**Kick-off memo: clear-skinned animatronic teaching figure**

Libraries and school workshops want a life-size animatronic human that pupils can program to talk and gesture. It must have a transparent skin, so that a class can see how it works. We plan to build 12 a year. It stays on one spot during a show, so it need not walk.

**Movement**
- Waist: turn 20° each way, bow 10° forward, sway 8° each way.
- Arms: raise 70° forward and 50° outward, and bend 80° at the elbow. A 70° raise takes 1.5 s or less.
- Forearms and wrists also turn.
- Head: turn 40° and nod 15° each way.
- Eyes, lids and brows move. The mouth can open and shut four times a second.
- Each hand carries a 0.2 kg prop.

**Size and handling**
- Total mass 80 kg or less.
- Floor footprint, wheels included, within 650 x 650 mm.
- It rolls through a doorway 800 mm wide and 2,000 mm high with its power off.
- It stays upright on a 1:12 ramp.

**Site and safety**
- Dry indoor rooms, with shows repeated through an eight-hour day.
- Each site has a mains socket and compressed air at 5.5 bar on a 1/4 inch quick coupling. Use either or both.
- No more than 24 V inside the figure. Any pneumatics follow ISO 4414.
- Visitors stay behind a barrier while it moves.
- A stop button removes all drive power. No stored energy may then hold or throw a limb, and a raised arm must take at least 1 s to come down.

**Cost**
Build cost is to be 30,000 euros or less each, including tooling spread over the first two years.

Processes and suppliers are open.

**Design reasoning**

**What has to be lifted**

I allow 2.5 kg for an arm, centred 0.25 m from the shoulder, and 20 kg for everything above the waist, centred 0.3 m up. Both are estimates. An arm held level needs 2.5 × 9.81 × 0.25 = 6.1 N m, and its prop adds 1.0. A 15° bow with both arms forward needs 15 N m for the trunk, 12 for the arms and 2 for the props: 29 N m.

**Air for the body, servos for the face**

Geared electric motors could supply these torques. With the power cut, however, a gearbox either locks the limb or needs a controlled brake. Air is on site, and a vented cylinder goes limp and sinks as fast as its flow control lets it. So the 16 body axes run on air, each with a proportional valve and a position sensor.

Six more air axes in the face would send 12 more tubes through the neck. Small electric servos do that work: 0.2 N m for eyes, lids and brows, and 2 N m for the jaw.

**A heavy plate under fixed legs**

The base is a 12 mm steel plate, 640 mm long and 550 mm wide, weighing about 33 kg. On a 550 mm square, about 75 N backward at the shoulders would tip the figure. The 90 mm more behind it raise that to about 115 N. A 6 mm plate would save 16 kg, but would cut the push to 85 N. The leg axes stand 37 mm behind the plate's middle, and the long shoes are centred about 30 mm ahead of it.

The legs only stand. Each is a box of 3 mm stainless plates and webs, laser cut and welded, with triangular windows. A forward push tips the base at about 215 N m, so one leg sees 108 N m. At the ankle the two 42 mm wide shin plates take 108,000 / 1,750 = 62 MPa, against a yield of about 205 MPa for 304.

**Three axes at the waist**

A 25 mm shaft in two flanged bearing units carries the trunk. A 13 N m vane actuator below turns it. With arms spread I allow 1.35 kg m², so it can accelerate at about 10 rad/s².

Bow and lean could use vane actuators on their axes. But the 84 x 60 mm waist unit gives only 13 N m, and even a 10° bow with raised arms needs about 24. Two such units would fill the waist. A universal joint with its axes 20 mm apart and two long cylinders takes less room there:
- Bow: bore 40, 691 N on 67 mm gives 46 N m at full bow, against 29.
- Lean: bore 32, at least 399 N on 108 mm gives 43 N m, against about 17.

**Shoulders and arms**

Two upright 40 mm cylinders beside the spine push 45 mm levers. The lever swings 45° either side of level, so its leverage is nearly equal at both ends. The weaker stroke gives 629 N × 31 mm = 19 N m, against 7. Each shoulder shaft runs in two ball bearings. One top plate, dowelled to all four bearing plates, keeps the seats in line.

A flat 32 mm cylinder between the upper-arm plates lifts the arm outward: 442 N × 23 mm = 10 N m at 60°, against 6.2. Its twin bends the elbow with at least 5 N m, against 2.3. The twist actuator gives 3.7 N m against the same 2.3. A crossed roller bearing carries the forearm there, so the actuator only has to turn it. The wrist has 1.5 N m and needs about 0.1.

**Neck and face**

The neck repeats the waist at a smaller scale. Turn has 3.7 N m and mainly overcomes inertia. Nod has 4.5 N m against about 1.7, and tilt 3.2 against about 1.1.

The eyes share a cradle and a tie bar, and both lids are one piece. The jaw covers 20° at 250°/s, or 0.08 s each way before acceleration.

**Making twelve a year**

The cost aim rules out injection moulds for large shells that are made a dozen times a year. Eleven PETG shells are vacuum formed instead, 2 mm thick on trunk and legs and 1.6 mm on head and shoes. Forming asks for draft and no undercuts, so trunk, legs and head part on planes across the figure. Screws sit on flat lands.

Castings would need patterns. Most of the moving frame is therefore flat 6061 aluminium, laser cut and then reamed or tapped. Joint blocks, brackets and forks are milled from solid. Shafts are turned from stainless bar. The face mechanism and teeth are printed in PA12 powder, and the hands in clear resin that is then polished. Curved shapes need no tool there.

Cylinders, vane actuators, valves, bearings, couplings, servos, controller, power supply, show player and loudspeaker are bought.

**Getting air and signals past the joints**

With the valves on the base, 30 tubes would cross the waist. I put them on the back of the spine. Only one 8 mm hose, the body cable and the waist actuator's own lines then cross. The price is 4.3 kg on the figure's back.

Air, power and data rise behind the left leg's frame. Each arm's lines form one bundle, with a free loop at the shoulder and another at the elbow. The cable to the head slides through a guide on the neck post. Only 24 V and 6 V enter the body.

**Building and servicing it**

Castors and supply units go on the base first, then feet, shoes, legs and deck. Waist, spine, shoulders, neck and head follow. The arms are built on the bench and hung on headed pins with E-clips, so one comes off without a press. The bare figure is run to both ends of every range and its flow controls are set. The body and head shells follow, with the brows last, and they unscrew for service.

**Check against the brief**

- Waist: met, with ±25° turn, 15° bow and ±10° sway.
- Arms: met, with 80° forward, 60° outward and 95° at the elbow. Forearm twist is ±45° and wrist turn 90°.
- Head: met, with ±45° turn and ±20° nod. Eyes, lids and brows are all driven.
- Transparent skin: missed on the arms, which are bare frames with clear hands, and at the waist and neck, where the shells leave gaps. Before release they need light, clear sleeves, which the model doesn't have. Their shape and fixing have to be worked out so that they clear the swinging cylinders and leave the air lines' loops free over every axis's range.
- Arm speed: to be tested. The axis is set for 70°/s, which makes 70° in 1.0 s plus acceleration.
- Mouth rate: to be tested.
- Prop of 0.2 kg: met on torque at every arm axis. The rigid hands cannot grip, so a prop has to be strapped on. The two hook-and-loop straps for that aren't in the model yet and must be added before release. The wrist actuator's own bearings carry about 0.7 N m from hand and prop, which needs an endurance test.
- Mass: 73 kg estimated, to be confirmed on the scales. That leaves about 7 kg for sleeves and ballast.
- Footprint: met, 642 mm long and 578 mm wide across the castors at their widest swing.
- Doorway: to be checked with the arm sleeves on. Without them the figure is about 1,925 mm high, and about 0.75 m across the hanging arms with the limp trunk sunk to one side.
- 1:12 ramp: to be tested. The estimated tipping angle is 21°, against 4.8°.
- Staying on one spot: to be tested during a show, with the brakes on all four castors set.
- 24 V: met, since only 24 V and 6 V supplies enter the body.
- 5.5 bar: to be tested. The torques above allow for no pressure lost in regulator, valves and tubes.
- Eight-hour day: to be tested for wear and heat.
- ISO 4414: to be assessed. The inlet has a venting hand valve and a soft-start dump valve.
- Stop: to be tested. Both sides of every actuator vent, and an arm should sink from 60° in about 1.5 s.
- Cost: not costed. Formed shells, flat plates, printed parts and bought actuators serve it, but parts, labour and a 24th of the tooling have to be priced against the 30,000 euros before release.

One weak spot I can't accept untested: about 110 N sideways or 115 N backward at the shoulders lifts two castors, so staff must wheel the figure by its legs. Before release the figure must pass a push test, with ballast if it needs it.

These weak spots stay open:
- Vented, the trunk can settle up to 22° forward. The bow axis needs a stop of its own, or the buyer must agree to the slump, which I have yet to ask.
- A hand can reach the thigh, or a forearm the chest, in some combined poses. Pupils write the shows, so their software must refuse these poses and any move through them. It doesn't exist yet and has to be written before release.

design.py (build123d, millimetres) builds the pieces and their assembly, and ends with product, the parts list, where each made piece names the folder of its shop programs. Its other words: bodies: what moves as one, the first standing still; joins: how the copies of a body hold; joints: a tree, each at 0 in the pose drawn; loops: pins that close a linkage; cables: drawn only; order: each copy with the way it comes from, and how far; show: about six seconds of the product at work; yearly: how many are made in a year; spec: the ratings, loads, sizes and flows of such a product; drives: what moves each axis; tools: tool points with their payload; tolerances: datums, sizes and fits that matter, by piece. Part 1 of 5:

FILE: design.py
"""Life-size air-driven animatronic figure in clear shells. X is forward, Y its left, Z up."""

import functools
import math
from bisect import bisect
from collections import defaultdict
from contextlib import contextmanager
from itertools import accumulate

from build123d import *


# ---------------------------------------------------------------- pose and ranges, degrees from the upright stance
POSE = {"waist turn": -20, "torso bow": 0, "torso lean": 0, "head turn": -16, "head nod": 10, "head tilt": 0,
        "right arm forward": -4, "right arm out": 23, "right arm twist": -25, "right elbow": 15, "right wrist": 0,
        "left arm forward": -5, "left arm out": 18, "left arm twist": 38, "left elbow": 12, "left wrist": 90}
RANGE = {"waist turn": (-25, 25), "torso bow": (-5, 15), "torso lean": (-10, 10), "arm forward": (-10, 80), "arm out": (5, 60),
         "arm twist": (-45, 45), "elbow": (10, 95), "wrist": (0, 90), "head turn": (-45, 45), "head nod": (-20, 20), "head tilt": (-15, 15),
         "jaw": (0, 20), "eyes sideways": (-25, 25), "eyes up": (-15, 15), "eyelids": (0, 50), "brow": (-15, 15)}

# ---------------------------------------------------------------- standard holes and screws
PITCH = {2: 0.4, 3: 0.5, 4: 0.7, 5: 0.8, 6: 1, 8: 1.25, 10: 1.5}
CLEAR = {2: 2.4, 3: 3.4, 4: 4.5, 5: 5.5, 6: 6.6, 8: 9, 10: 11}
COUNTERBORE = {3: 6.5}  # DIN 974-1
CAP_HEAD = {2: (3.8, 1.5), 3: (5.5, 2.5), 4: (7, 3), 5: (8.5, 4), 6: (10, 5), 8: (13, 6), 10: (16, 8)}  # ISO 4762: head, key
PILOT = {2: 1.6, 2.2: 1.7, 2.9: 2.3}  # for thread-forming screws in nylon
SUNK = 2.24  # ISO 10642 head, in diameters
LEAD_IN, SEAT_PRESS = 0.4, 0.01  # ball bearings sit in K7 on k5 journals; plain bushes are sold oversize for H7
TIGHT = 0.02  # a dowel is pressed on the bench into a hole reamed so much under; its mate is H7
PIN_PLAY, PIN_END_PLAY = 0.02, 0.1  # the headed pivot pins slide into H7 holes
E_CLIP = {5: (4, 9, 0.7), 6: (4, 9, 0.7), 8: (6, 12, 0.7), 12: (9, 18.5, 1.1)}  # DIN 6799, by pin: groove, outside, thickness
CLIP_T, CLIP_W, CLIP_LEG, CLIP_GRIP = 1.2, 10, 8, 2.6  # nylon P-clips for M4: band, from the loop's bore to the screw, and under its head
X, Y, Z = Vector(1, 0, 0), Vector(0, 1, 0), Vector(0, 0, 1)
SIDES = {"left": 1, "right": -1}

# ---------------------------------------------------------------- base
BASE, BASE_T, BASE_R = 550, 12, 38
BASE_BACK = 90  # the plate and its rear castors reach so much further back than a square's
BASE_BREAK = 0.5  # both edges of its rim and the open mouths of its threads
CASTOR_H, CASTOR_WHEEL, CASTOR_TRAIL = 70, 50, 20
CASTOR_AT, CASTOR_HOLES = (227, 240), (50, 23)
BASE_TOP = CASTOR_H + BASE_T
STAND_X = -82  # the figure stands behind the plate's middle
SUPPLY, SUPPLY_AT = (60, 150, 38), (-215, -20)
PLAYER, PLAYER_AT = (70, 100, 32), (-135, -8)
UNIT_LUG = 8  # their screws beyond each end
INLET_AT, INLET_HOLES, INLET_ENDS, INLET_UP = (-236, 115), 36, (-36, 55), 15
STATION, STATION_SPLIT, STATION_AT, STATION_TURN, BUTTON_PITCH = (150, 66, 62), 36, (38, -35), -42, 36

# ---------------------------------------------------------------- legs: x from the leg's axis, heights from the floor
STANCE, SPLAY = 149, 3.5
LEG_T, LEG_CORE, WEB_X = 3, 32, 16
SOLE, SOLE_T, SOLE_SCREWS = (-28, 128, 28), 8, (0, 40, 75, 110)
HEEL = (40, 31.4, 10)  # the sole's first screw pulls the leg down by its heel block
WELD_NUT_COLLAR = (8, 0.8)  # DIN 929 M6 centres itself in a hole of this size
GRIP, GRIP_Z, HOSE_OFF = (17, 31, 10), (222, 762), 8.5  # cord grips behind the left leg
SOLE_TOP = BASE_TOP + SOLE_T
ANKLE_Z, KNEE_Z, LAP = 176, 539, 24
DECK_Z, DECK_T, CAP_T = 982, 10, 10
HIP_Z = DECK_Z - DECK_T - CAP_T
HIP_Y = STANCE - (HIP_Z - SOLE_TOP) * math.tan(math.radians(SPLAY))
CAP, CAP_SCREWS = (-36, 36, 27), (-27, 0, 27)
FOOT_OUTLINE = [(122, 104), (20, 106), (17, 150), (23, 165), (22, 196), (-22, 196), (-23, 165), (-21, 150)]
SHIN_FRONT = [(21, 200), (24, 255), (25, 370), (24, 505)]
SHIN_BACK = [(-36, 505), (-50, 445), (-51, 390), (-34, 290), (-22, 205)]
THIGH_FRONT = [(37, 535), (37, 580), (44, 635), (58, 725), (67, 815), (64, 868), (51, 918), (38, 952)]
THIGH_BACK = [(-35, 940), (-42, 870), (-43, 790), (-35, 685), (-30, 595), (-32, 535)]
TRUSS, TRUSS_PITCH = (13, 17), 29  # half width of a pair of triangles and height of each
THIGH_TRUSS = [603 + k * TRUSS_PITCH for k in (0, 1, 2, 3, 4, 5, 6, 9, 10)]
SHIN_TRUSS = [432 + k * TRUSS_PITCH for k in range(3)]
SHIN_ZIGZAG = [258 + k * 14 for k in range(9)]
THIGH_SLOT, SHIN_SLOT = (831, 38), (405, 36)

# ---------------------------------------------------------------- waist: from the bow axis
BOW_Z, LEAN_UP = 1106, 20
DECK_HALF, DECK_END, DECK_END_R = (58, 62), 98, 40
UCF_SIDE, UCF_BOLTS, UCF_FLANGE, UCF_HUB, UCF_HIGH, UCF_RING = 95, 70, 14, 27, 35.8, 33.7  # UCF205
WAIST_D, UCF_GRUB = 25, 31.2
UCF_DOWEL, UCF_DOWELS = (6, 36), [(-41, 0), (41, 0)]  # through both housings, which are reamed for them in line, on a mandrel; the deck holds the rear one and clears the front one
DRIVE_POST, DRIVE_POSTS, DRIVE_PLATE_T = 75, (18, 57), 6
DRIVE_Z = DECK_Z - DECK_T - DRIVE_POST - DRIVE_PLATE_T
REGULATOR_X, REGULATOR, REGULATOR_BOWL, REGULATOR_PORT = 56, (25, 34), 22, 21
TIE_MOUNT_AT, TIE_MOUNT = (-12, -75), 19
DECK_WAYS, DECK_WAY_D = [(-40, -60), (-40, 60)], 20  # hose and cables
YOKE, YOKE_TOP, CHEEK_T = (50, 64, 32), -32, 12
YOKE_LOW = YOKE_TOP - YOKE[2]
CHEEK_SCREWS, SIDE_ARM_SCREWS, YOKE_PIN_Z = [(-16, -41), (16, -41)], [(-22, -55), (22, -55)], -52
BOW_FOOT, LEAN_FOOT, SIDE_ARM_T = (66, -15), (-110, 6), 10
CROSS, UJ_PIN = 24, 12
FORK_PLAY = 0.1

# ---------------------------------------------------------------- trunk: from the lean axis
FOOT_X, FOOT_BAR, FOOT_SCREWS = 45, (28, 52), [(-12, 40), (12, 40)]
BUFFER, BUFFER_Y = 15, 38  # they land on the yoke's round cheeks at 10.6 degrees of lean
SPINE_Y, SPINE_T, SPINE_X = 50, 10, 25
SHOULDER_Z, SHOULDER_D = 306, 15
BEARINGS = {"F6801": (12, 21), "F6803": (17, 26)}  # bore, outside; 5 wide
TOP_Z, TOP_T, TOP_SCREWS, TOP_DOWELS, TOP_DOWEL = 370, 10, (-9, 9), (-19, 19), (4, 16)
OUTER_Y, OUTER_T, LEAN_TOP_Z = 128, 12, 236
TIE_Z, TIE_T, TIE_SCREWS, BOW_TOP = (200, 246), 10, (210, 236), (8, 230)
LEVER, LEVER_Y, LEVER_T, LEVER_DROP = 45, 73, 12, 35
ARM_FOOT = (38, 40)
SPINE_WINDOWS = [(80, 116), (134, 172), (256, 284)]
VALVES, VALVES_Z, VALVE_PITCH, MANIFOLD_T, VALVE_PLATE_T, VALVE_PLATE_SCREWS = (70, 128, 228), 190, 26, 28, 5, (50, 345)
VALVE_SCREWS = [(y, z) for y in (-56, 56) for z in (-120, 120)]
CONTROLLER, CONTROLLER_Z = (84, 100, 26), 140
JUNCTION, JUNCTION_Z, JUNCTION_SCREWS = (64, 28, 44), 328, [(-22, 0), (22, 0)]
ARM_CLIP_Z = 268
SPEAKER_D, SPEAKER_Z, SPEAKER_POST, SPEAKER_HOLES = 140, 316, 20, 32

# ---------------------------------------------------------------- arms: u outward and v down from the shoulder pin
PIVOT_Y, PIVOT_UP, BRACKET_Y = 210, 21, 159
ARM_GAP, ARM_T, ARM_PIN, ROD_PIN = 50, 5, 8, 6
OUT_PIN, OUT_FOOT, ARM_TIE, ARM_U = (-13, 22), (14, 87), (11, 18), 6
UPPER_BLOCK_V, BLOCK, BLOCK_SCREWS, BLOCK_CIRCLE = 107, (44, 10), 14, 16
ELBOW_V, ELBOW_LEVER, ELBOW_FOOT, FORE_BLOCK_V = 63, 18, (8, 84), 100
TWIST_RING, TWIST_INNER, TWIST_CIRCLES = (10, 52, 8), 22, (8, 21)  # bolted crossed roller bearing; its inner ring; its screws
EYE_SCREW_TOP, EYE_SCREW_SINK = 18, 11  # the rod eyes' shoulder screws are sunk, to pass between the arm plates
ELBOW_MID = sum(RANGE["elbow"]) / 2
ELBOW_PIN = (ELBOW_LEVER * math.cos(math.radians(ELBOW_MID)), ELBOW_LEVER * math.sin(math.radians(ELBOW_MID)) - ELBOW_V)
FORK_W = ARM_GAP - 2 - 2 * FORK_PLAY  # between the flanges of two bushes
WRIST_ROD, WRIST_COLLAR, HAND_V, HAND_SOCKET = 10, (20, 15), 44, 32
WRIST_MID, HAND_SCREW = sum(RANGE["wrist"]) / 2, 15  # a hand's turn on its rod, with which left and right use the same arc of their actuators, and its screw's seat
PALM = [(0, -26, 26, -22, 22), (11, -25, 25, -20, 20), (25, -25, 26, -18, 18), (43, -33, 35, -20, 19), (62, -39, 41, -19, 19),
        (82, -41, 40, -13, 18), (96, -40, 39, -9, 15), (105, -35, 35, -4, 10)]  # down, little finger to thumb side, palm to back
FINGERS = [[(29, 4, 82, 9.2), (30, 3, 107, 9.5), (31, -2, 133, 8.8), (31, -13, 153, 8), (30, -25, 168, 7)],
           [(9, 5, 82, 9.2), (9.5, 5, 108, 9.5), (10, -1, 138, 9), (10, -15, 161, 8.2), (10, -30, 176, 7.1)],
           [(-10, 4, 82, 8.6), (-11, 4, 107, 9.1), (-11.5, -3, 135, 8.6), (-11.5, -18, 156, 7.8), (-11, -33, 169, 6.8)],
           [(-29, 3, 78, 8.2), (-30.5, 2, 103, 8.4), (-32, -4, 124, 7.8), (-32, -15, 140, 7.1), (-31, -27, 151, 6.3)],
           [(11, -2, 32, 11), (26, -9, 55, 15.5), (40, -13, 78, 12.2), (46, -13, 100, 10.6), (49, -12, 119, 8.6)]]  # x, y, down, radius; the last is the thumb

# ---------------------------------------------------------------- neck: heights from the lean axis, the yoke from the nod axis
NECK_X, NOD_Z, TILT_UP = 5, 504, 12
NECK_PLATE_Z, NECK_PLATE_T, NECK_PLATE_BACK = 464, 6, -78
COLLAR, COLLAR_SPIGOT, COLLAR_RING_T, COLLAR_CIRCLE, NECK_D = (46, 10), 28, 12, 18.5, 12
NECK_POST, NECK_POST_X, NECK_POST_SCREWS = (20, 30), -40, (-8, 8)
NECK_SLOT, NECK_YOKE_W, NECK_FLOOR, NECK_PIN = 18.2, 30, (-21, -10), 6
NOD_FOOT, TILT_FOOT, NECK_CROSS = -34, -17, 14  # the tilt bolt's tip stands behind the sweep of the skull foot
TILT_STOP = 8  # the skull foot's prongs meet the yoke at 18 degrees of tilt
TUBE_WAY_D, TUBE_WAY_X = 16, -64
LOOM_GUIDE, LOOM_CLIP = (-44, 440), (-9, 48)  # on the neck post, and in the skull

# ---------------------------------------------------------------- head: from the tilt axis
SKULL_Y, SKULL_T, RIB_T = 44, 3, 6
SKULL_OUTLINE = [(-12, 18), (8, 18), (14, 41), (70, 42), (70, 56), (64, 60), (64, 84), (30, 100), (21, 106), (23, 228), (-14, 228), (-14, 206),
                 (-46, 200), (-28, 160), (-48, 138), (-30, 118), (-50, 86), (-20, 60)]
PALATE_Z, PALATE_SCREWS, SKULL_FOOT_SCREWS = 46, (30, 52), (9, 21)
BROW_PLATE_Z, BROW_PLATE_SCREWS = 198, (8, 18)
BULKHEAD, BULKHEAD_SCREWS, NOD_TOP, TILT_TOP_Z = (106, 228), (112, 218), (-6, 119), 120.5
BOARD, BOARD_Z, BOARD_HOLES, BOARD_POST = (76, 64, 1.6), 176, (68, 56), 8
BOARD_PLUG, SERVO_HEADERS = (18, -19), (31, 12)  # the headers: to each side, and their pitch
LEAD_WAY, LEAD_WAY_D, LEAD_BUSH, LEAD_BUSH_D = (33, 125), 10, (33, 136), 14  # in frame and bulkhead; a 7.9 x 2.7 servo plug passes beside two leads
LIP_D, LIP_EYES = 6, {"upper": (98, 40.5), "lower": (96, 17)}  # elastic cords, each held at its middle by an eye on the gum
LIP_SCREW, LIP_CORNER, LIP_ANCHOR_T, LIP_WAYS = (60, 56), (-1, -8), 9, {"upper": -15, "lower": -75}  # the corners of the mouth, and the slope at which each lip leaves them
JAW_AT, JAW_T, JAW_BAR, BITE_Z, TEETH_SCREWS = (22, 68), 3, (3, 10), 28.5, [(68, -14), (68, 14)]
DENTAL_ARCH, TOOTH_WIDTHS = (52, 42, 31), (14, 12, 13, 13, 15, 17)  # middle, depth, half width; degrees a tooth
EYE_X, EYE_Y, EYE_Z, EYE_D, EYE_FLAT, EYE_TAIL = 77, 38, 123, 34, 13.8, 20
PUPIL, PUPIL_DEEP = 13, 4
LID_R, LID_T, LID_EDGES, LID_LEAN = 18, 1.4, (18, 95), 25
LID_END = 16  # outward from the eye's middle; the end is square to the lid's wall
HORN, LINK_T, LINK_PLAY, EYE_SERVO_X, EYE_PIN = 16, 2.5, 0.2, 30, 3
CRADLE_LUG, LID_LUG = (9.6, 13.6), (13.9, 17.9)
FRAME_WALL, FRAME_SCREWS = (11, 19), (108, 142)
BROW_Y, BROW_Z, BROW_WALL, BROW_HOLE = 33, 154, 84, 12
CHIN_SCREWS, CHIN_LAND = (-9, 9), (94, -5)

# ---------------------------------------------------------------- shells: vacuum-formed PETG, parted on a plane across X
DRAFT, LAND_DRAFT, SEAM_GAP, TAB, TAB_SCREW = 3, 1.6, 0.3, (25, 14, 3), 8.5
LAND_SLOPE = math.tan(math.radians(LAND_DRAFT))
SHELL_SCATTER = 0.15  # of a formed wall; the screws are drawn on the thickest
TRUNK_SEAM, TRUNK_WALL, STRUT_D, TRUNK_POSTS = -8, 2, 12, [(62, 85), (190, 95)]  # height, strut
TRUNK = [(-58, 150, 90, -140), (0, 150, 89, -142), (60, 148, 90, -131), (120, 153, 92, -126), (180, 158, 97, -137), (240, 176, 108, -149),
         (290, 181, 108, -154), (340, 178, 94, -150), (375, 158, 74, -126), (400, 116, 56, -102), (420, 84, 44, -88), (440, 62, 36, -78)]  # height, half width, front, back; the waist leaves the lean cylinder room to swing
CHEST_RELIEF = [(82, 262, 52, 42, 12), (0, 270, 20, 70, -4), (0, 110, 16, 90, -3), (70, 385, 45, 12, 4)]  # y, z, width, height, rise: breast, breastbone, belly, collarbone
BACK_RELIEF, BACK_FULLNESS = [(80, 300, 45, 60, 7), (0, 200, 20, 200, -6)], [(120, 2.6), (330, 3.2), (420, 2.3)]
ARMHOLE, NECKLINE = (62, 220, 384), (46, 398)
SHOULDER_TAB, SHOULDER_SLOPE = (108, 405), 32
GRILLE_Z, GRILLE_D, GRILLE_STEP = 314, 6, 10
LEG_SEAM, LEG_WALL, LEG_POSTS, INNER_POSTS = -24, 2, [(392, 25), (728, 40), (925, 40)], [(270, 15), (392, 30), (728, 45)]
HIP_POSTS = {1: 20, -1: 35}  # from the deck to the front and the back seam between left and right
STAY, STAY_Z, STAY_SCREWS, STAY_END, STAY_RAKE = (14, 12), 837, (46, 58), 76, 22  # from the outer thigh plate to the front shell
LEG_SPARE = 0.2  # the long shells' walls may be so much thicker
LEG = [(200, 101, 182, 42, -44), (250, 102, 176, 38, -45), (330, 88, 179, 39, -62), (415, 73, 183, 43, -78), (480, 72, 178, 47, -69), (545, 69, 173, 54, -56),
       (610, 59, 175, 66, -55), (700, 41, 181, 80, -62), (765, 22, 180, 87, -72), (808, 0, 179, 90, -82), (840, -36, 177, 90, -91), (890, -82, 174, 88, -101),
       (950, -118, 163, 84, -102), (992, -134, 153, 86, -96)]  # height, inner side, outer side, front, back
KNEECAP = [(121, 548, 24, 30, 5)]
SHOE_WALL, SHOE_POST, SHOE_POSTS, SHOE_POST_Z = 1.6, 20, (32, 92), 97
SHOE_BALL = 0.15  # how much wider the foot is at its ball
SHOE = [(82.5, -55, 190, 41, 0), (95, -54, 186, 39.5, 0), (108, -52, 176, 38, 0), (118, -51, 154, 37, 0), (128, -50, 112, 35.5, -0.5), (140, -48, 72, 34, -1),
        (152, -47, 48, 32.5, -1.5), (162, -46, 41, 31, -2)]  # height, heel, toe, half width, shift
HEAD_SEAM, HEAD_WALL, HEAD_POSTS = 6, 1.6, [(88, 30), (189, 45)]
HEAD = [(15, 63, 74, -36), (45, 72, 98, -56), (80, 80, 104, -72), (123, 89, 106, -84), (160, 94, 113, -90), (200, 95, 111, -88), (235, 85, 97, -76),
        (260, 65, 76, -56), (274, 42, 52, -34), (281, 20, 28, -14)]
SKULL_LOW = 45
NOSE = [(48, 0, 14), (55, 5, 15), (62, 23, 15), (70, 29, 14), (82, 24, 12), (102, 13, 10), (122, 5, 9), (145, 0, 10)]  # height, rise, half width
FACE_RELIEF = [(52, 88, 18, 18, 5), (36, 152, 26, 9, 2), (15, 64, 7, 7, 6)]  # cheekbone, brow ridge, nostril
EAR = [(98, 0), (110, 7), (128, 16), (148, 20), (162, 15), (178, 0)]  # height, how far it stands out; it lies on the seam and has no undercut
MOUTH, CROWN_SLOTS, CROWN_SLOT = (58, 50), (-22, 22), (42, 72, 10)
CHIN_SEAM, CHIN_RAKE, CHIN = 34, 41, [(-24, 25, 81), (-19, 32, 87), (-11, 40, 92), (0, 48, 94), (9.5, 53, 93)]

# ---------------------------------------------------------------- bought actuators, at 0.55 MPa
# A cylinder's piston travels its stroke between two end cushions, and its rod eye is screwed in or out to the shut length given; the bow's has 50 of rod extension.
# With the air off, each link sinks until its piston meets a cushion, past its range; lean and tilt have stops of their own. Leaning on a buffer, the trunk
# then bows up to 22 degrees: the lean cylinder's wide-angle balls hold its shank clear of the lean arm there
ROUND = {"Shoulder": dict(bore=40, stroke=65, shut=234, barrel=(26, 166), rod=12, bolt=10, ball=21, wide=22, eye=14),
         "Bow": dict(bore=40, stroke=30, shut=249, extension=50, barrel=(26, 131), rod=12, bolt=10, ball=21, wide=22, eye=14),
         "Lean": dict(bore=32, stroke=65, shut=222, barrel=(24, 160), rod=10, bolt=8, ball=18, wide=24, eye=12),
         "Neck": dict(bore=20, stroke=25, shut=120, barrel=(14, 88), rod=6, bolt=5, ball=11, wide=18, eye=7)}
NEEDLE = (5, 2)  # diameter and height of a flow control's needle screw, on top of its elbow
COMPACT = dict(stroke=25, shut=71.7, body=(-9, 46), deep=42, rod=10, eye=7)
VANE = {"Waist": dict(d=84, high=60, shaft=12, out=15, key=(4, 1.5, 2), circle=30, m=5), "Twist": dict(d=50, high=52, shaft=8, out=26, key=(2, 0.8, 9), circle=BLOCK_CIRCLE, m=4),
        "Wrist": dict(d=48, high=46, shaft=8, out=14, circle=BLOCK_CIRCLE, m=4), "Neck": dict(d=50, high=38, shaft=8, out=9, key=(3, 1.2, 1), circle=BLOCK_CIRCLE, m=4)}  # key: width, height, start
OLDHAM = {"Waist": dict(d=38, long=40, hub=15, stub=14, pin=(4, 36), screw=(5, 10)), "Neck": dict(d=25, long=28, hub=8, stub=8, pin=(3, 24), screw=(4, 6))}
HUB_GAP, KEY_PLAY, WRIST_PIN = 1, 0.2, (2.5, 20)  # a hub slides on its actuator's key to wherever the pinned shaft puts it
MICRO = dict(case=(22.8, 12.2), off=-5.3, ears=32.3, holes=[(-19.2, 0), (8.6, 0)], hole=2.4, down=15.9, up=6.8, boss=(11.6, 10.8), spline=4.8, face=15)
STANDARD = dict(case=(40.4, 20), off=-10.1, ears=54.5, holes=[(x, y) for x in (-34.85, 14.65) for y in (-5, 5)], hole=3.4, down=26.7, up=10, boss=(13, 11.6), spline=5.9, face=17.4)
EAR_T, JAW_HORN = 2.5, 7
JAW_FACE = SKULL_Y - EAR_T + STANDARD["face"]
PITCH_EARS, LID_EARS = CRADLE_LUG[0] + MICRO["face"], LID_LUG[0] + MICRO["face"]
TIE_BAR_Z = -EYE_FLAT - LINK_PLAY - LINK_T
YAW_EARS = TIE_BAR_Z - LINK_PLAY - MICRO["face"]
UP = (Align.CENTER, Align.CENTER, Align.MIN)


# ================================================================ features
def polar(r, degrees):
    return r * math.cos(math.radians(degrees)), r * math.sin(math.radians(degrees))


def ring(r, count, start=0):
    return [polar(r, start + 360 * k / count) for k in range(count)]


def corners(a, b):
    return [(x, y) for x in (-a, a) for y in (-b, b)]


def at_height(spots, z):
    return [(x, y, z) for x, y in spots]


def rod(start, along, d, length, mode=Mode.ADD):
    add(Solid.make_cylinder(d / 2, length, Plane(start, z_dir=along)), mode=mode)


def block(xs, ys, zs, mode=Mode.ADD):
    add(Solid.make_box(*(abs(b - a) for a, b in (xs, ys, zs)), Plane((min(xs), min(ys), min(zs)))), mode=mode)


def drill(spots, along, d, depth, point=False):
    """Holes from spots along a direction; a blind one ends in the drill's point."""
    tools = [Solid.make_cylinder(d / 2, depth, Plane(p, z_dir=along)) for p in spots]
    if point:
        tools += [Solid.make_cone(d / 2, 0, 0.3 * d, Plane(Vector(p) + along * depth, z_dir=along)) for p in spots]
    add(tools, mode=Mode.SUBTRACT)


def tap(spots, along, m, depth):
    """Blind threads, drilled three pitches deeper."""
    drill(spots, along, m, depth)
    drill(spots, along, round(m - PITCH[m], 1), depth + 3 * PITCH[m], point=True)


def countersink(spots, along, m):
    add([Solid.make_cone(SUNK * m / 2, m / 2, (SUNK - 1) * m / 2, Plane(p, z_dir=along)) for p in spots], mode=Mode.SUBTRACT)


def lead_in(spots, along, d, size=LEAD_IN):
    add([Solid.make_cone(d / 2 + size, d / 2, size, Plane(p, z_dir=along)) for p in spots], mode=Mode.SUBTRACT)


def ream(start, along, d, depth):
    """A seat right through, with a lead-in at both ends."""
    drill([start], along, d, depth)
    lead_in([start], along, d)
    lead_in([Vector(start) + along * depth], -along, d)


def socket(start, along, d, depth, deeper=1):
    """A blind reamed seat, drilled a little deeper."""
    drill([start], along, d, depth)
    drill([start], along, d - 0.2, depth + deeper, point=True)
    lead_in([start], along, d)


def pierce(spots, d):
    """Round holes in the sketch."""
    with Locations(*spots):
        Circle(d / 2, mode=Mode.SUBTRACT)


def rounded(points, r):
    """A polygon whose corners are rounded; a third figure at a point is that corner's own radius."""
    points, edges, ends = [(Vector(p[0], p[1]), p[2] if len(p) > 2 else r) for p in points], [], []
    for (a, _), (b, radius), (c, _) in zip(points[-1:] + points, points, points[1:] + points[:1]):
        u, v = (a - b).normalized(), (c - b).normalized()
        half = math.acos(max(-1, min(1, u.dot(v)))) / 2
        leg = min(radius / math.tan(half), 0.49 * (a - b).length, 0.49 * (c - b).length)
        if leg > 0.05:
            edges.append(Edge.make_tangent_arc(b + u * leg, -u, b + v * leg))
        ends.append((b + u * leg, b + v * leg) if leg > 0.05 else (b, b))
    edges += [Edge.make_line(p[1], q[0]) for p, q in zip(ends, ends[1:] + ends[:1])]
    face = Face(Wire.combine(edges)[0])
    return face if face.normal_at().Z > 0 else -face


def belt(*discs):
    """The outline round discs (x, y, radius), listed anticlockwise."""
    edges, runs = [], []
    for (x, y, r), (u, v, s) in zip(discs, discs[1:] + discs[:1]):
        turn = math.degrees(math.atan2(v - y, u - x) - math.acos((r - s) / math.hypot(u - x, v - y)))
        runs.append((Vector(x, y) + polar(r, turn), Vector(u, v) + polar(s, turn)))
    for (a, b), (c, _) in zip(runs, runs[1:] + runs[:1]):
        edges += [Edge.make_line(a, b), Edge.make_tangent_arc(b, b - a, c)]
    return Face(Wire(edges))


def turned(profile, lead_in=LEAD_IN):
    """A round body along Z from steps (diameter, from, to), with both ends chamfered; a gap between two steps is a taper."""
    points = [(d / 2, z) for d, a, b in profile for z in (a, b)]
    (r, a), (s, b) = points[0], points[-1]
    points = [(0, a), (r - lead_in, a), (r, a + lead_in), *points[1:-1], (s, b - lead_in), (s - lead_in, b), (0, b)]
    add(Solid.revolve(Face(Wire.make_polygon([(r, 0, z) for r, z in points])), 360, Axis.Z))


def between(rows, at):
    """The sizes at a height, on curves through the rows that never overshoot them."""
    k = min(max(bisect([r[0] for r in rows], at) - 1, 0), len(rows) - 2)
    rate = lambda i, c: (rows[i + 1][c] - rows[i][c]) / (rows[i + 1][0] - rows[i][0])

    def slope(i, c):
        p, q = rate(max(i - 1, 0), c), rate(min(i, len(rows) - 2), c)
        return 2 * p * q / (p + q) if p * q > 0 else 0

    h = rows[k + 1][0] - rows[k][0]
    t = min(max((at - rows[k][0]) / h, 0), 1)
    return [(1 + 2 * t) * (1 - t) ** 2 * rows[k][c] + t * (1 - t) ** 2 * h * slope(k, c) + t * t * (3 - 2 * t) * rows[k + 1][c] + t * t * (t - 1) * h * slope(k + 1, c)
            for c in range(1, len(rows[0]))]


def evenly(points, count):
    """count + 1 points at even steps along a chain of points."""
    run = [0, *accumulate(math.dist(a, b) for a, b in zip(points, points[1:]))]
    spots = [(min(bisect(run, s := run[-1] * k / count), len(run) - 1), s) for k in range(count + 1)]
    return [tuple(a + (b - a) * (s - run[i - 1]) / (run[i] - run[i - 1]) for a, b in zip(points[i - 1], points[i])) for i, s in spots]


def heights(rows, step, low=None):
    """Heights of the sections, closer where the outline turns in."""
    low, high = rows[0][0] if low is None else low, rows[-1][0]
    fine = [(z := low + (high - low) * k / 300, *(0.6 * v for v in between(rows, z))) for k in range(301)]
    return [p[0] for p in evenly(fine, round(sum(math.dist(a, b) for a, b in zip(fine, fine[1:])) / step))]


def oval(degrees, n):
    """A point of the unit superellipse: n = 2 is round, 3 is full."""
    c, s = polar(1, degrees)
    size = (abs(c) ** n + abs(s) ** n) ** (-1 / n)
    return c * size, s * size


def swell(relief, y, z):
    return sum(rise * math.exp(-((s * y - cy) / wide) ** 2 - ((z - cz) / high) ** 2) for cy, cz, wide, high, rise in relief for s in ((1, -1) if cy else (1,)))


def flatten(p, lands, flat, blend, squat=1):
    """Draws a point of a shell onto the flat land (middle, normal) round a screw."""
    for middle, normal in lands:
        off, level = (p - middle).dot(normal), X if abs(normal.X) > abs(normal.Y) else Y
        u = p - middle - normal * off
        t = min(max((math.hypot(u.X, u.Y, u.Z * squat) - flat) / blend, 0), 1)
        if abs(off) < 40:
            p -= level * (off / level.dot(normal) * (1 - t * t * (3 - 2 * t)))
    return p


def arch(z, y0, y1, seam, crown, n, count, relief=None, lands=(), land=(20, 40)):
    """Half a section: from the seam at y0 over the crown to the seam at y1, drafted."""
    half, way, points = (y1 - y0) / 2, math.copysign(1, crown - seam), []
    lands = [(middle + normal * (LAND_SLOPE * (TAB[0] / 2 - 1)), (normal + X * (way * LAND_SLOPE)).normalized()) for middle, normal in lands]
    for k in range(241):
        across, up = oval(180 - 0.75 * k, n)
        x, y = seam + (crown - seam) * up, y0 + half + across * (half - math.tan(math.radians(DRAFT)) * abs(crown - seam) * up)
        if relief:
            rise, out = relief(abs(x - seam), y, z)
            x, y = x + way * rise * min(1, 2 * up) ** 2, y + math.copysign(out, across)
        points.append(tuple(flatten(Vector(x, y, z), lands, *land)))
    for side, pick in ((range(1, 100), max), (range(239, 140, -1), min)):  # nothing has less draft than the lands
        for k in side:
            (x, y, _), (u, v, _) = points[k], points[k - side.step]
            points[k] = (x, pick(y, v + side.step * LAND_SLOPE * abs(x - u)), z)
    return [Vector(p) for p in evenly(points, count)]


def inner(grid, wall, closed=False):
    """The sections of a shell's inside."""
    out, count = [], len(grid[0])
    for i, row in enumerate(grid):
        middle, points = sum(row, Vector()) / count, []
        for j, p in enumerate(row):
            along = row[(j + 1) % count] - row[j - 1] if closed else row[min(j + 1, count - 1)] - row[max(j - 1, 0)]
            up = grid[min(i + 1, len(grid) - 1)][j] - grid[max(i - 1, 0)][j]
            level = Vector(along.Y, -along.X).normalized()
            points.append((p, level, wall * math.hypot(1, up.dot(level) / up.Z)))
        way = math.copysign(1, sum((middle - p).dot(level) for p, level, _ in points))
        points = [p + level * (way * deep) for p, level, deep in points]
        if not closed:
            points[0].X = points[-1].X = row[0].X
        out.append(points)
    return out


def curve(points, closed=False):
    return Edge.make_spline(points, periodic=closed, parameters=list(range(len(points) + closed)))


def half_shell(grid, wall):
    """A skin lofted through its sections, open at the seam."""
    return Solid.make_loft([Wire([curve(a), Edge.make_line(a[-1], b[-1]), curve(b[::-1]), Edge.make_line(b[0], a[0])]) for a, b in zip(grid, inner(grid, wall))])


def leg_plate(s, off):
    """A plate whose middle is off outward from the middle of the leg on side s: x forward, y the height, z toward the figure's right."""
    return Pos(0, s * (STANCE + off / math.cos(math.radians(SPLAY))), SOLE_TOP) * Rot(90 + s * SPLAY, 0, 0) * Pos(0, -SOLE_TOP, -LEG_T / 2)


def leg_face(z, s=1, out=1):
    """The face of the leg's outer (out = 1) or inner plate at a height."""
    return leg_plate(s, out * (LEG_CORE / 2 + LEG_T * (0.5 if ANKLE_Z < z < KNEE_Z else 1.5))) * Pos(0, z, LEG_T * (s * out < 0))


def leg_post(z, s=1, x=LEG_SEAM, out=1):
    """Where a shell post stands on that face, and the way it points."""
    face = leg_face(z, s, out)
    return (face * Pos(x, 0, 0)).position, Plane(face).z_dir * (-s * out)


def stay_place(s=1):
    """x forward, y outward from the thigh plate."""
    foot, way = leg_post(STAY_Z, s, 0)
    return Plane(foot, X, X.cross(way)).location


def seam_land(foot, way, post, wall):
    return foot + way * (post + TAB[2] + wall), way


def seam_holes(lands, way):
    for middle, normal in lands:
        drill([middle + X * (way * TAB_SCREW) + normal * 2], -normal, CLEAR[3], 7)


def land_holes(lands):
    for middle, normal in lands:
        drill([middle + normal * 2], -normal, CLEAR[3], 7)


# ================================================================ shells
SHOULDER_LANDS = [(Vector(TRUNK_SEAM, s * SHOULDER_TAB[0], SHOULDER_TAB[1]), Z.rotate(Axis.X, -s * SHOULDER_SLOPE)) for s in (1, -1)]
TRUNK_LANDS = [seam_land(Vector(TRUNK_SEAM, s * (SPINE_Y + SPINE_T), z), Y * s, post, TRUNK_WALL) for z, post in TRUNK_POSTS for s in (1, -1)] + SHOULDER_LANDS
LEG_TABS = [(z, post, out) for out, spots in ((1, LEG_POSTS), (-1, INNER_POSTS)) for z, post in spots]
LEG_LANDS = [seam_land(*leg_post(z, out=out), post, LEG_WALL) for z, post, out in LEG_TABS]
HIP_FEET = {way: Vector(way * DECK_HALF[0], 0, DECK_Z - DECK_T / 2) for way in HIP_POSTS}
STAY_TIP = Plane(stay_place() * Pos(STAY_END, STAY[1] / 2) * Rot(0, 0, STAY_RAKE))
CROWN_LANDS = {way: [seam_land(HIP_FEET[way] + Y * TAB_SCREW, X * way, post, LEG_WALL + 0.1)] + [(STAY_TIP.origin + STAY_TIP.x_dir * LEG_WALL, STAY_TIP.x_dir)] * (way > 0)
               for way, post in HIP_POSTS.items()}
HEAD_LANDS = [seam_land(Vector(HEAD_SEAM, s * (SKULL_Y + SKULL_T), z), Y * s, post, HEAD_WALL) for z, post in HEAD_POSTS for s in (1, -1)]
SHOE_LANDS = [(foot + way * (SHOE_POST + SHOE_WALL), way) for foot, way in (leg_post(SHOE_POST_Z, x=x) for x in SHOE_POSTS)]


def trunk_sections(way):
    relief = lambda x, y, z: (swell(CHEST_RELIEF if way > 0 else BACK_RELIEF, y, z), 0)
    rows = [(z, *between(TRUNK, z)) for z in heights(TRUNK, 13)]
    return [arch(z, -w, w, TRUNK_SEAM + way * SEAM_GAP, front if way > 0 else back, 2.5 if way > 0 else between(BACK_FULLNESS, z)[0], 44, relief, TRUNK_LANDS)
            for z, w, front, back in rows]


def leg_sections(way):
    relief = lambda x, y, z: (swell(KNEECAP, y, z) * (way > 0), 0)
    rows = [(z, *between(LEG, z)) for z in heights(LEG, 13)]
    grid = [arch(z, y0, y1, LEG_SEAM + way * SEAM_GAP, front if way > 0 else back, 2.5 if way > 0 else 2.3, 52, relief, LEG_LANDS, (15, 15, 0.55)) for z, y0, y1, front, back in rows]
    return [[flatten(p, CROWN_LANDS[way], flat=18, blend=25, squat=0.5) for p in row] for row in grid]


def head_sections(way):
    def relief(x, y, z):
        rise, wide = between(NOSE, z)
        ear = between(EAR, z)[0] * math.exp(-(x / 16) ** 2)
        return ((rise * math.exp(-(y / wide) ** 2) + swell(FACE_RELIEF, y, z)) * (way > 0), ear)

    rows = [(z, *between(HEAD, z)) for z in (heights(HEAD, 5) if way > 0 else heights(HEAD, 7, SKULL_LOW))]
    return [arch(z, -w, w, HEAD_SEAM + way * SEAM_GAP, front if way > 0 else back, between([(200, 2.7), (270, 2.1)], z)[0] if way > 0 else 2.1,
                 64 if way > 0 else 52, relief, HEAD_LANDS, (17, 26, 1.4)) for z, w, front, back in rows]


def chin_sections():
    rows = [(z, *between(CHIN, z)) for z in heights(CHIN, 4)]
    land = lambda p: flatten(p, [(Vector(CHIN_LAND[0], 0, CHIN_LAND[1]), X)], flat=15, blend=16, squat=2)
    return [[land(p) for p in arch(z, -w, w, CHIN_SEAM, front, 2.4, 28)] for z, w, front in rows]


def shoe_sections():
    grid = []
    for z in heights(SHOE, 7):
        heel, toe, half, shift = between(SHOE, z)
        plan = [((toe if a > 0 else -heel) * a, half * b) for a, b in (oval(180 + k, 2.8) for k in range(361))]
        fine = [(x, STANCE + shift + y * (1 + SHOE_BALL * math.sin(max(x, 0) / 83) ** 2), z) for x, y in plan]
        lands = [(middle + normal.cross(X) * max(middle.Z - z, 0), normal) for middle, normal in SHOE_LANDS]  # they run out at the sole
        grid.append([flatten(Vector(p), lands, flat=12, blend=30) for p in evenly(fine, 56)[:-1]])
    return grid


def armhole():
    half, low, high = ARMHOLE
    return belt((TRUNK_SEAM, low + half, half), (TRUNK_SEAM, high - half, half))


def neckline():
    return Pos(0, NECKLINE[1] + NECKLINE[0]) * Face(Wire.make_circle(NECKLINE[0]))


def mouth():
    return rounded([(-MOUTH[0] + 1, 0), (MOUTH[0] - 1, 0), (MOUTH[0], MOUTH[1]), (-MOUTH[0], MOUTH[1])], 11)


THROAT = [(CHIN_SEAM + CHIN_RAKE, CHIN[0][0] - 1), (CHIN_SEAM + 1, CHIN[-1][0] + 1)]  # the chin's rear edge is raked, to clear the neck when the mouth opens


def crown_slots():
    return [belt((CROWN_SLOT[0], y, CROWN_SLOT[2] / 2), (CROWN_SLOT[1], y, CROWN_SLOT[2] / 2)) for y in CROWN_SLOTS]


GRILLE = [(0, 0), *ring(GRILLE_STEP, 6), *(p for k in range(2, 8) for p in ring(k * GRILLE_STEP, 12)), *(p for k in (4, 5) for p in ring(k * GRILLE_STEP, 12, 15))]


def make_chest_shell():
    with BuildPart() as shell:
        add(half_shell(trunk_sections(1), TRUNK_WALL))
        extrude(Plane.XZ * armhole(), amount=200, both=True, mode=Mode.SUBTRACT)
        extrude(Plane.YZ * neckline(), amount=150, mode=Mode.SUBTRACT)
        drill([(130, y, GRILLE_Z + z) for y, z in GRILLE], -X, GRILLE_D, 80)
        seam_holes(TRUNK_LANDS, 1)
    return shell.part


def make_back_shell():
    with BuildPart() as shell:
        add(half_shell(trunk_sections(-1), TRUNK_WALL))
        extrude(Plane.XZ * armhole(), amount=200, both=True, mode=Mode.SUBTRACT)
        seam_holes(TRUNK_LANDS, -1)
    return shell.part


@functools.cache
def leg_shell(way):
    with BuildPart() as shell:
        add(half_shell(leg_sections(way), LEG_WALL))
        block((-200, 200), (-200, SEAM_GAP), (700, 1100), Mode.SUBTRACT)  # left and right meet in the middle
        seam_holes(LEG_LANDS, way)
        land_holes(CROWN_LANDS[way])
    return shell.part


def other_side(shape):
    with BuildPart() as twin:
        add(shape)
        mirror(about=Plane.XZ, mode=Mode.REPLACE)
    return twin.part


def make_left_leg_front():
    return leg_shell(1)


def make_left_leg_back():
    return leg_shell(-1)


def make_right_leg_front():
    return other_side(leg_shell(1))


def make_right_leg_back():
    return other_side(leg_shell(-1))


@functools.cache
def make_left_shoe():
    grid = shoe_sections()
    room = inner(grid, SHOE_WALL, closed=True)
    with BuildPart() as shoe:
        add(Solid.make_loft([Wire([curve(row, True)]) for row in grid]))
        add(Solid.make_loft([Wire([curve(row, True)]) for row in room]), mode=Mode.SUBTRACT)
        for middle, normal in SHOE_LANDS:
            drill([middle + normal * 2], -normal, CLEAR[4], 7)
    return shoe.part


def make_right_shoe():
    return other_side(make_left_shoe())


def make_face_shell():
    with BuildPart() as shell:
        add(half_shell(head_sections(1), HEAD_WALL))
        extrude(Plane.YZ * mouth(), amount=150, mode=Mode.SUBTRACT)
        extrude([Plane.XY.offset(245) * slot for slot in crown_slots()], amount=50, mode=Mode.SUBTRACT)
        drill([(125, s * BROW_Y, BROW_Z) for s in (1, -1)], -X, BROW_HOLE, 25)
        seam_holes(HEAD_LANDS, 1)
    return shell.part


def make_skull_shell():
    with BuildPart() as shell:
        add(half_shell(head_sections(-1), HEAD_WALL))
        seam_holes(HEAD_LANDS, -1)
    return shell.part


def make_chin_shell():
    with BuildPart() as shell:
        add(half_shell(chin_sections(), HEAD_WALL))
        extrude(Plane.XZ * rounded([*THROAT, *((CHIN_SEAM - 1, z) for _, z in THROAT[::-1])], 0), amount=70, both=True, mode=Mode.SUBTRACT)
        drill([(CHIN_LAND[0] + 2, y, CHIN_LAND[1]) for y in CHIN_SCREWS], -X, CLEAR[3], 7)
    return shell.part


def make_seam_tab():
    with BuildPart() as tab:
        with BuildSketch():
            SlotOverall(*TAB[:2])
            pierce([(-TAB_SCREW, 0), (TAB_SCREW, 0)], 3)
            pierce([(0, 0)], CLEAR[4])
        extrude(amount=TAB[2])
        countersink([(0, 0, TAB[2])], -Z, 4)
    return tab.part


def make_thigh_stay():
    (high, thick), rake = STAY, Vector(polar(1, STAY_RAKE))
    with BuildPart() as stay:
        with BuildSketch():
            slant = thick / 2 * math.tan(math.radians(STAY_RAKE))
            add(rounded([(STAY_SCREWS[0] - 7, 0, 0.5), (STAY_END + slant, 0, 0.5), (STAY_END - slant, thick, 0.5), (STAY_SCREWS[0] - 7, thick)], 3))
        extrude(amount=high / 2, both=True)
        drill([(x, thick, 0) for x in STAY_SCREWS], -Y, CLEAR[4], thick)
        tap([(STAY_END, thick / 2, 0)], -rake, 3, 5)
    return stay.part


def strut(length):
    with BuildPart() as part:
        Cylinder(STRUT_D / 2, length, align=UP)
        tap([(0, 0, 0)], Z, 6, 12)
        tap([(0, 0, length)], -Z, 4, 10)
    return part.part


def make_lower_shell_strut():
    return strut(TRUNK_POSTS[0][1])


def make_upper_shell_strut():
    return strut(TRUNK_POSTS[1][1])


@functools.cache
def make_left_hand():
    """The wrist's end is at the origin, the fingers point down, the thumb is forward."""
    with BuildPart() as hand:
        rows = [(v, *between(PALM, v)) for v in heights(PALM, 9)]
        add(Solid.make_loft([Wire([curve([Vector((x0 + x1 + (x1 - x0) * a) / 2, (y0 + y1 + (y1 - y0) * b) / 2, -v) for a, b in (oval(180 + 15 * k, 2 + v / 110) for k in range(24))], True)])
                             for v, x0, x1, y0, y1 in rows]))
        for joints in FINGERS:
            rows = [(v, x, y, r) for x, y, v, r in joints]
            sections = [(v, *between(rows, v)) for v in (rows[0][0] + (rows[-1][0] - rows[0][0]) * k / 12 for k in range(13))]
            places = [Vector(x, y, -v) for v, x, y, _ in sections]
            ways = [(places[min(k + 1, 12)] - places[max(k - 1, 0)]).normalized() for k in range(13)]
            discs = [(p, way, s[3]) for p, way, s in zip(places, ways, sections)]
            discs += [(places[-1] + ways[-1] * rows[-1][3] * up, ways[-1], rows[-1][3] * wide) for wide, up in (polar(1, a) for a in (28, 52, 74))]  # the tip
            add(Solid.make_loft([Wire.make_circle(r, Plane(p, x_dir=Y - way * way.Y, z_dir=way)) for p, way, r in discs]))
        drill([(0, 0, 0)], -Z, WRIST_ROD + 0.3, HAND_SOCKET)
        out, middle = -X.rotate(Axis.Z, -WRIST_MID), Vector(0, 0, -HAND_SOCKET / 2)
        drill([middle + out * HAND_SCREW], out, COUNTERBORE[3], HAND_SCREW)  # for the screw in the wrist rod
        drill([middle], out, CLEAR[3], HAND_SCREW)
    return hand.part


def make_right_hand():
    return other_side(make_left_hand())


# ================================================================ base and legs
CASTORS = [(x - BASE_BACK * (x < 0), y) for x, y in corners(*CASTOR_AT)]
CASTOR_SCREWS = corners(CASTOR_HOLES[0] / 2, CASTOR_HOLES[1] / 2)


def unit_screws(size):
    return [(0, s * (size[1] / 2 + UNIT_LUG)) for s in (1, -1)]

def make_base_plate():
    castor_holes = [(x + a, y + b) for x, y in CASTORS for a, b in CASTOR_SCREWS]
    unit_holes = [(x + a, y + b) for size, (x, y) in ((SUPPLY, SUPPLY_AT), (PLAYER, PLAYER_AT)) for a, b in unit_screws(size)]
    inlet_holes = [(INLET_AT[0], INLET_AT[1] + s * INLET_HOLES / 2) for s in (1, -1)]
    with BuildPart() as plate:
        with BuildSketch():
            with Locations((-BASE_BACK / 2, 0)):
                RectangleRounded(BASE + BASE_BACK, BASE, BASE_R)
            pierce(castor_holes, 5)
            pierce([(STAND_X + x, s * STANCE) for x in SOLE_SCREWS for s in (1, -1)], CLEAR[8])
            pierce(unit_holes + inlet_holes, 4)
        extrude(amount=BASE_T)
        chamfer([edge for face in plate.faces().filter_by(Plane.XY) for edge in face.outer_wire().edges()], BASE_BREAK)
        lead_in(at_height(castor_holes, BASE_T), -Z, 5, BASE_BREAK)
        lead_in(at_height(unit_holes + inlet_holes, 0), Z, 4, BASE_BREAK)
    return plate.part


def make_sole():
    with BuildPart() as sole:
        with BuildSketch():
            add(rounded([(SOLE[0], -SOLE[2]), (SOLE[1], -SOLE[2]), (SOLE[1], SOLE[2]), (SOLE[0], SOLE[2])], 5))
            pierce([(SOLE_SCREWS[0], 0)], CLEAR[8])
            pierce([(x, 0) for x in SOLE_SCREWS[1:]], 8)
        extrude(amount=SOLE_T)
    return sole.part


def make_heel_block():
    with BuildPart() as heel:
        with BuildSketch():
            RectangleRounded(*HEEL[:2], 2)
            pierce([(0, 0)], 8)
        extrude(amount=HEEL[2])
    return heel.part


GRIPPED = {"hose": (10, 5.4, HOSE_OFF), "body cable": (9, 4.9, -HOSE_OFF)}  # diameter, behind the web, outward


def make_cord_grip():
    """A saddle whose foot, x = 0, is screwed to the leg's rear web; the lines run along Z."""
    deep, wide, high = GRIP
    with BuildPart() as grip:
        with BuildSketch():
            add(rounded([(0, -wide / 2, 0), (0, wide / 2, 0), (-deep, wide / 2), (-deep, -wide / 2)], 5))
            for d, behind, off in GRIPPED.values():
                with Locations((0, off)):
                    SlotCenterToCenter(2 * behind, d + 0.3, mode=Mode.SUBTRACT)
        extrude(amount=high / 2, both=True)
        drill([(0, 0, 0)], -X, CLEAR[3], deep)
    return grip.part


LEG_LOW = SOLE_TOP + 0.1  # the slanted plates stand on one edge
LEG_HIGH = SOLE_TOP + (HIP_Z - SOLE_TOP) / math.cos(math.radians(SPLAY)) - 0.1


def make_foot_plate():
    with BuildPart() as plate:
        with BuildSketch():
            add(rounded([(-21, LEG_LOW, 0), (FOOT_OUTLINE[0][0], LEG_LOW, 0), *FOOT_OUTLINE], 6))
            pierce([(0, ANKLE_Z)], CLEAR[6])
            pierce([(x, SHOE_POST_Z) for x in SHOE_POSTS], 4)
        extrude(amount=LEG_T)
    return plate.part


def truss(levels):
    """Pairs of triangular windows with a diagonal between them."""
    w, h = TRUSS
    return [rounded([(s * x, z + h / 2 + s * y) for x, y in ((-w, -h / 2 - 2), (w - 8, -h / 2 - 2), (-w, h / 2 - 2))], 1.5) for z in levels for s in (1, -1)]


def windows(levels, edge, near, margin):
    """Windows between the core and a plate's curved edge."""
    rows, out = sorted((z, x) for x, z in edge), []
    for low in levels:
        high = low + TRUSS[1] + 2
        a, b = (between(rows, z)[0] - math.copysign(margin, near) for z in (low, high))
        if min(abs(a), abs(b)) - abs(near) >= LEG_T:
            out.append(rounded([(near, low), (a, low), (b, high), (near, high)], 1.5))
    return out


def make_shin_plate():
    w = TRUSS[0]
    with BuildPart() as plate:
        with BuildSketch():
            add(rounded([(-21, LEG_LOW, 0), (21, LEG_LOW, 0), *((x, z, 200) for x, z in SHIN_FRONT), (22, KNEE_Z + LAP, 8), (-22, KNEE_Z + LAP, 8),
                         *((x, z, 200) for x, z in SHIN_BACK)], 0))
            add(truss(SHIN_TRUSS), mode=Mode.SUBTRACT)
            add([rounded([(s * w, z - 9), (s * w, z + 9), (-s * 3, z)], 1.5) for k, z in enumerate(SHIN_ZIGZAG) for s in [(-1) ** k]], mode=Mode.SUBTRACT)
            add(windows(SHIN_TRUSS + [SHIN_TRUSS[0] - k * TRUSS_PITCH for k in (3, 4)], SHIN_BACK, -22, 9), mode=Mode.SUBTRACT)
            with Locations((0, SHIN_SLOT[0])):
                SlotOverall(SHIN_SLOT[1], 9, rotation=90, mode=Mode.SUBTRACT)
            pierce([(0, ANKLE_Z), (0, KNEE_Z)], WELD_NUT_COLLAR[0])
            pierce(sorted({(LEG_SEAM, z) for z, *_ in LEG_TABS if z < KNEE_Z}), 4)
        extrude(amount=LEG_T)
    return plate.part


def make_thigh_plate():
    with BuildPart() as plate:
        with BuildSketch():
            add(rounded([(-30, LEG_HIGH, 0), *((x, z, 300) for x, z in THIGH_BACK), (-22, KNEE_Z - LAP, 8), (27, KNEE_Z - LAP, 8),
                         *((x, z, 300) for x, z in THIGH_FRONT), (24, LEG_HIGH, 0)], 0))
            add(truss(THIGH_TRUSS), mode=Mode.SUBTRACT)
            add(windows(THIGH_TRUSS, THIGH_FRONT, 22, 14) + windows(THIGH_TRUSS[5:], THIGH_BACK, -22, 9), mode=Mode.SUBTRACT)
            with Locations((0, THIGH_SLOT[0])):
                RectangleRounded(10, THIGH_SLOT[1], 2, mode=Mode.SUBTRACT)
            pierce([(0, KNEE_Z)], CLEAR[6])
            pierce(sorted({(LEG_SEAM, z) for z, *_ in LEG_TABS if z > KNEE_Z}) + [(x, STAY_Z) for x in STAY_SCREWS], 4)
        extrude(amount=LEG_T)
    return plate.part


def make_leg_web():
    """Front or back wall of the leg's box: x across from the sole's middle, y the height."""
    slant, shin, thigh = math.tan(math.radians(SPLAY)), *(w / math.cos(math.radians(SPLAY)) for w in (LEG_CORE / 2, LEG_CORE / 2 + LEG_T))
    at = lambda x, z: (x - (z - SOLE_TOP) * slant, z)
    step, low = KNEE_Z + LAP + 3, ANKLE_Z - 10
    with BuildPart() as web:
        with BuildSketch():
            Polygon(at(-shin, low), at(shin, low), at(shin, step), at(thigh, step), at(thigh, HIP_Z), at(-thigh, HIP_Z), at(-thigh, step), at(-shin, step), align=None)
            with Locations(*[at(0, z) for z in (*range(270, 500, 55), *range(625, 920, 55))]):
                SlotOverall(34, 12, rotation=90 + SPLAY, mode=Mode.SUBTRACT)
            pierce([at(0, z) for z in GRIP_Z], 3)
        extrude(amount=LEG_T)
    return web.part


def make_hip_cap():
    with BuildPart() as cap:
        with BuildSketch():
            RectangleRounded(CAP[1] - CAP[0], 2 * CAP[2], 6)
            pierce([(x, 0) for x in CAP_SCREWS[::2]], 8)
        extrude(amount=CAP_T)
    return cap.part


# ================================================================ waist
UCF_HOLES = corners(UCF_BOLTS / 2, UCF_BOLTS / 2)
DECK_SCREWS = [(x, s * HIP_Y) for x in CAP_SCREWS[::2] for s in (1, -1)]
REGULATOR_SCREWS = [(REGULATOR_X, s * 18) for s in (1, -1)]


def vane_screws(kind):
    return ring(VANE[kind]["circle"], 4)


def make_deck():
    (x, y), end = DECK_HALF, DECK_END + DECK_END_R
    with BuildPart() as deck:
        with BuildSketch():
            add(rounded([(x, -y - 20), (x, y + 20), (DECK_END_R - 8, end), (8 - DECK_END_R, end), (-x, y + 20), (-x, -y - 20), (8 - DECK_END_R, -end), (DECK_END_R - 8, -end)], 30))
            pierce([(0, 0)], WAIST_D + 15)
            pierce(UCF_HOLES, CLEAR[10])
            pierce(DECK_SCREWS, CLEAR[8])
            pierce(corners(*DRIVE_POSTS), 6)
            pierce(DECK_WAYS, DECK_WAY_D)
            pierce(UCF_DOWELS[1:], CLEAR[UCF_DOWEL[0]])
        extrude(amount=DECK_T)
        countersink(at_height(DECK_SCREWS, DECK_T), -Z, 8)
        ream((*UCF_DOWELS[0], 0), Z, UCF_DOWEL[0] - TIGHT, DECK_T)
        for way in HIP_POSTS:
            tap([(way * x, 0, DECK_T / 2)], X * -way, 4, 8)
    return deck.part


def make_drive_plate():
    nose = REGULATOR_X + 10
    with BuildPart() as plate:
        with BuildSketch():
            add(rounded([(-40, -40), (-26, -66), (26, -66), (nose, -26), (nose, 26), (26, 66), (-26, 66), (-40, 40)], 8))
            with Locations((nose, 0)):
                SlotCenterToCenter(2 * (nose - REGULATOR_X), REGULATOR_BOWL + 1, mode=Mode.SUBTRACT)
            pierce([(0, 0)], OLDHAM["Waist"]["d"] + 4)
            pierce(corners(*DRIVE_POSTS), CLEAR[6])
            pierce(vane_screws("Waist"), CLEAR[5])
            pierce(REGULATOR_SCREWS, CLEAR[4])
        extrude(amount=DRIVE_PLATE_T)
    return plate.part


def stub(kind, face):
    """A shaft's end in the upper hub of a coupling whose actuator has its face at that height: tip, cross pin and shoulder."""
    top, hub = face + HUB_GAP + OLDHAM[kind]["long"], OLDHAM[kind]["hub"]
    return top - hub + 0.5, top - hub / 2, top + 1


def make_waist_shaft():
    seat, size, (tip, pin_z, shoulder) = DECK_Z + UCF_HIGH - BOW_Z, OLDHAM["Waist"], stub("Waist", DRIVE_Z - BOW_Z)
    with BuildPart() as shaft:
        turned([(size["stub"] - PIN_PLAY, tip, shoulder), (WAIST_D, shoulder, seat), (UCF_RING - 0.7, seat, YOKE_LOW), (WAIST_D - 0.02, YOKE_LOW, YOKE_TOP - 1)], 0.8)
        drill([(0, -WAIST_D, pin_z)], Y, size["pin"][0], 2 * WAIST_D)
        drill([(-WAIST_D, 0, YOKE_PIN_Z)], X, 8, 2 * WAIST_D)
    return shaft.part


def make_yoke_block():
    with BuildPart() as yoke:
        block((-YOKE[0] / 2, YOKE[0] / 2), (-YOKE[1] / 2, YOKE[1] / 2), (YOKE_LOW, YOKE_TOP))
        ream((0, 0, YOKE_TOP), -Z, WAIST_D, YOKE[2])
        ream((YOKE[0] / 2, 0, YOKE_PIN_Z), -X, 8, YOKE[0])
        for s in (1, -1):
            tap([(x, s * YOKE[1] / 2, z) for x, z in CHEEK_SCREWS], Y * -s, 8, 16)
        tap([(-YOKE[0] / 2, y, z) for y, z in SIDE_ARM_SCREWS], X, 8, 17)
    return yoke.part


def yoke_cheek(arm):
    half, (x, z) = YOKE[0] / 2, BOW_FOOT
    with BuildPart() as cheek:
        with BuildSketch():
            add(rounded([(-half, YOKE_LOW, 3), (half, YOKE_LOW, 0 if arm else 3), (half, 0, 0), (-half, 0, 0)], 0))
            Circle(half)
            if arm:
                add(belt((half - 6, YOKE_LOW + 19, 19), (x, z, 13)))
                pierce([BOW_FOOT], 10)
            pierce(CHEEK_SCREWS, CLEAR[8])
        extrude(amount=CHEEK_T)
        ream((0, 0, 0), Z, UJ_PIN + 2, CHEEK_T)
    return cheek.part


def make_yoke_cheek():
    return yoke_cheek(arm=False)


def make_bow_arm():
    return yoke_cheek(arm=True)


def make_lean_arm():
    y, z = LEAN_FOOT
    with BuildPart() as arm:
        with BuildSketch():
            add(rounded([(YOKE[1] / 2, YOKE_LOW - 2, 4), (YOKE[1] / 2, YOKE_LOW + 22, 4), (-62, YOKE_LOW + 26, 30), (y + 14, z - 4, 10), (y + 9, z + 13, 10), (y - 14, z + 10, 12),
                         (y - 8, z - 22, 30), (-66, YOKE_LOW - 2, 50)], 0))
            pierce([LEAN_FOOT], 8)
            pierce(SIDE_ARM_SCREWS, CLEAR[8])
        extrude(amount=SIDE_ARM_T)
    return arm.part


def cross(thick, half, up, pin):
    """The middle of a universal joint: a pin slides through along Y and a set screw keeps it from turning; two bushes lie across it above."""
    with BuildPart() as part:
        with BuildSketch(Plane.YZ):
            r = thick / 2
            add(rounded([(-half, -r, 0), (half, -r, 0), (half, r, 0), (r, r, 6.5), (r, up + r, r), (-r, up + r, r), (-r, r, 6.5), (-half, r, 0)] if half > 2 * r else
                        [(-half, -r, 1), (half, -r, 1), (half, up + r, r), (-half, up + r, r)], 0))
        extrude(amount=r, both=True)
        ream((-r, 0, up), X, pin + 2, thick)
        ream((0, -half, 0), Y, pin, 2 * half)
        drill([(r, 0, 0)], -X, pin / 2, r)
    return part.part


def make_waist_cross():
    return cross(CROSS, YOKE[1] / 2 - 1 - FORK_PLAY, LEAN_UP, UJ_PIN)


def slot_floor(xs, ys, z, r=0):
    return Pos(0, 0, z) * rounded([(xs[0], ys[0]), (xs[1], ys[0]), (xs[1], ys[1]), (xs[0], ys[1])], r)


def foot_slot():
    half = CROSS / 2 + 1 + FORK_PLAY
    return slot_floor((-half, half), (-36, 36), 19)


def make_spine_foot():
    low, high = FOOT_BAR
    with BuildPart() as foot:
        with BuildSketch(Plane.YZ):
            add(rounded([(-15, 0, 0), (15, 0, 0), (15, low, 8.5), (SPINE_Y, low, 0), (SPINE_Y, high, 0), (-SPINE_Y, high, 0), (-SPINE_Y, low, 0), (-15, low, 8.5)], 0))
            Circle(15)
        extrude(amount=FOOT_X / 2, both=True)
        ream((-FOOT_X / 2, 0, 0), X, UJ_PIN, FOOT_X)
        extrude(foot_slot(), amount=-40, mode=Mode.SUBTRACT)
        for s in (1, -1):
            tap([(x, s * SPINE_Y, z) for x, z in FOOT_SCREWS], Y * -s, 6, 14)
            tap([(0, s * BUFFER_Y, low)], Z, 4, 10)
    return foot.part


# ================================================================ trunk
NECK_POST_HOLES = [(NECK_POST_X, y) for y in NECK_POST_SCREWS]
COLLAR_SCREWS = ring(COLLAR_CIRCLE, 3, 60)


def bearing_wall(size, thick):
    """A shoulder bearing's seat, and the milled top edge by which the top plate holds and locates it."""
    ream((0, SHOULDER_Z, 0), Z, BEARINGS[size][1] - SEAT_PRESS, thick)
    tap([(x, TOP_Z, thick / 2) for x in TOP_SCREWS], -Y, 5, 12)
    for x in TOP_DOWELS:
        socket((x, TOP_Z, thick / 2), -Y, TOP_DOWEL[0], TOP_DOWEL[1] / 2 + 1, deeper=0.05)
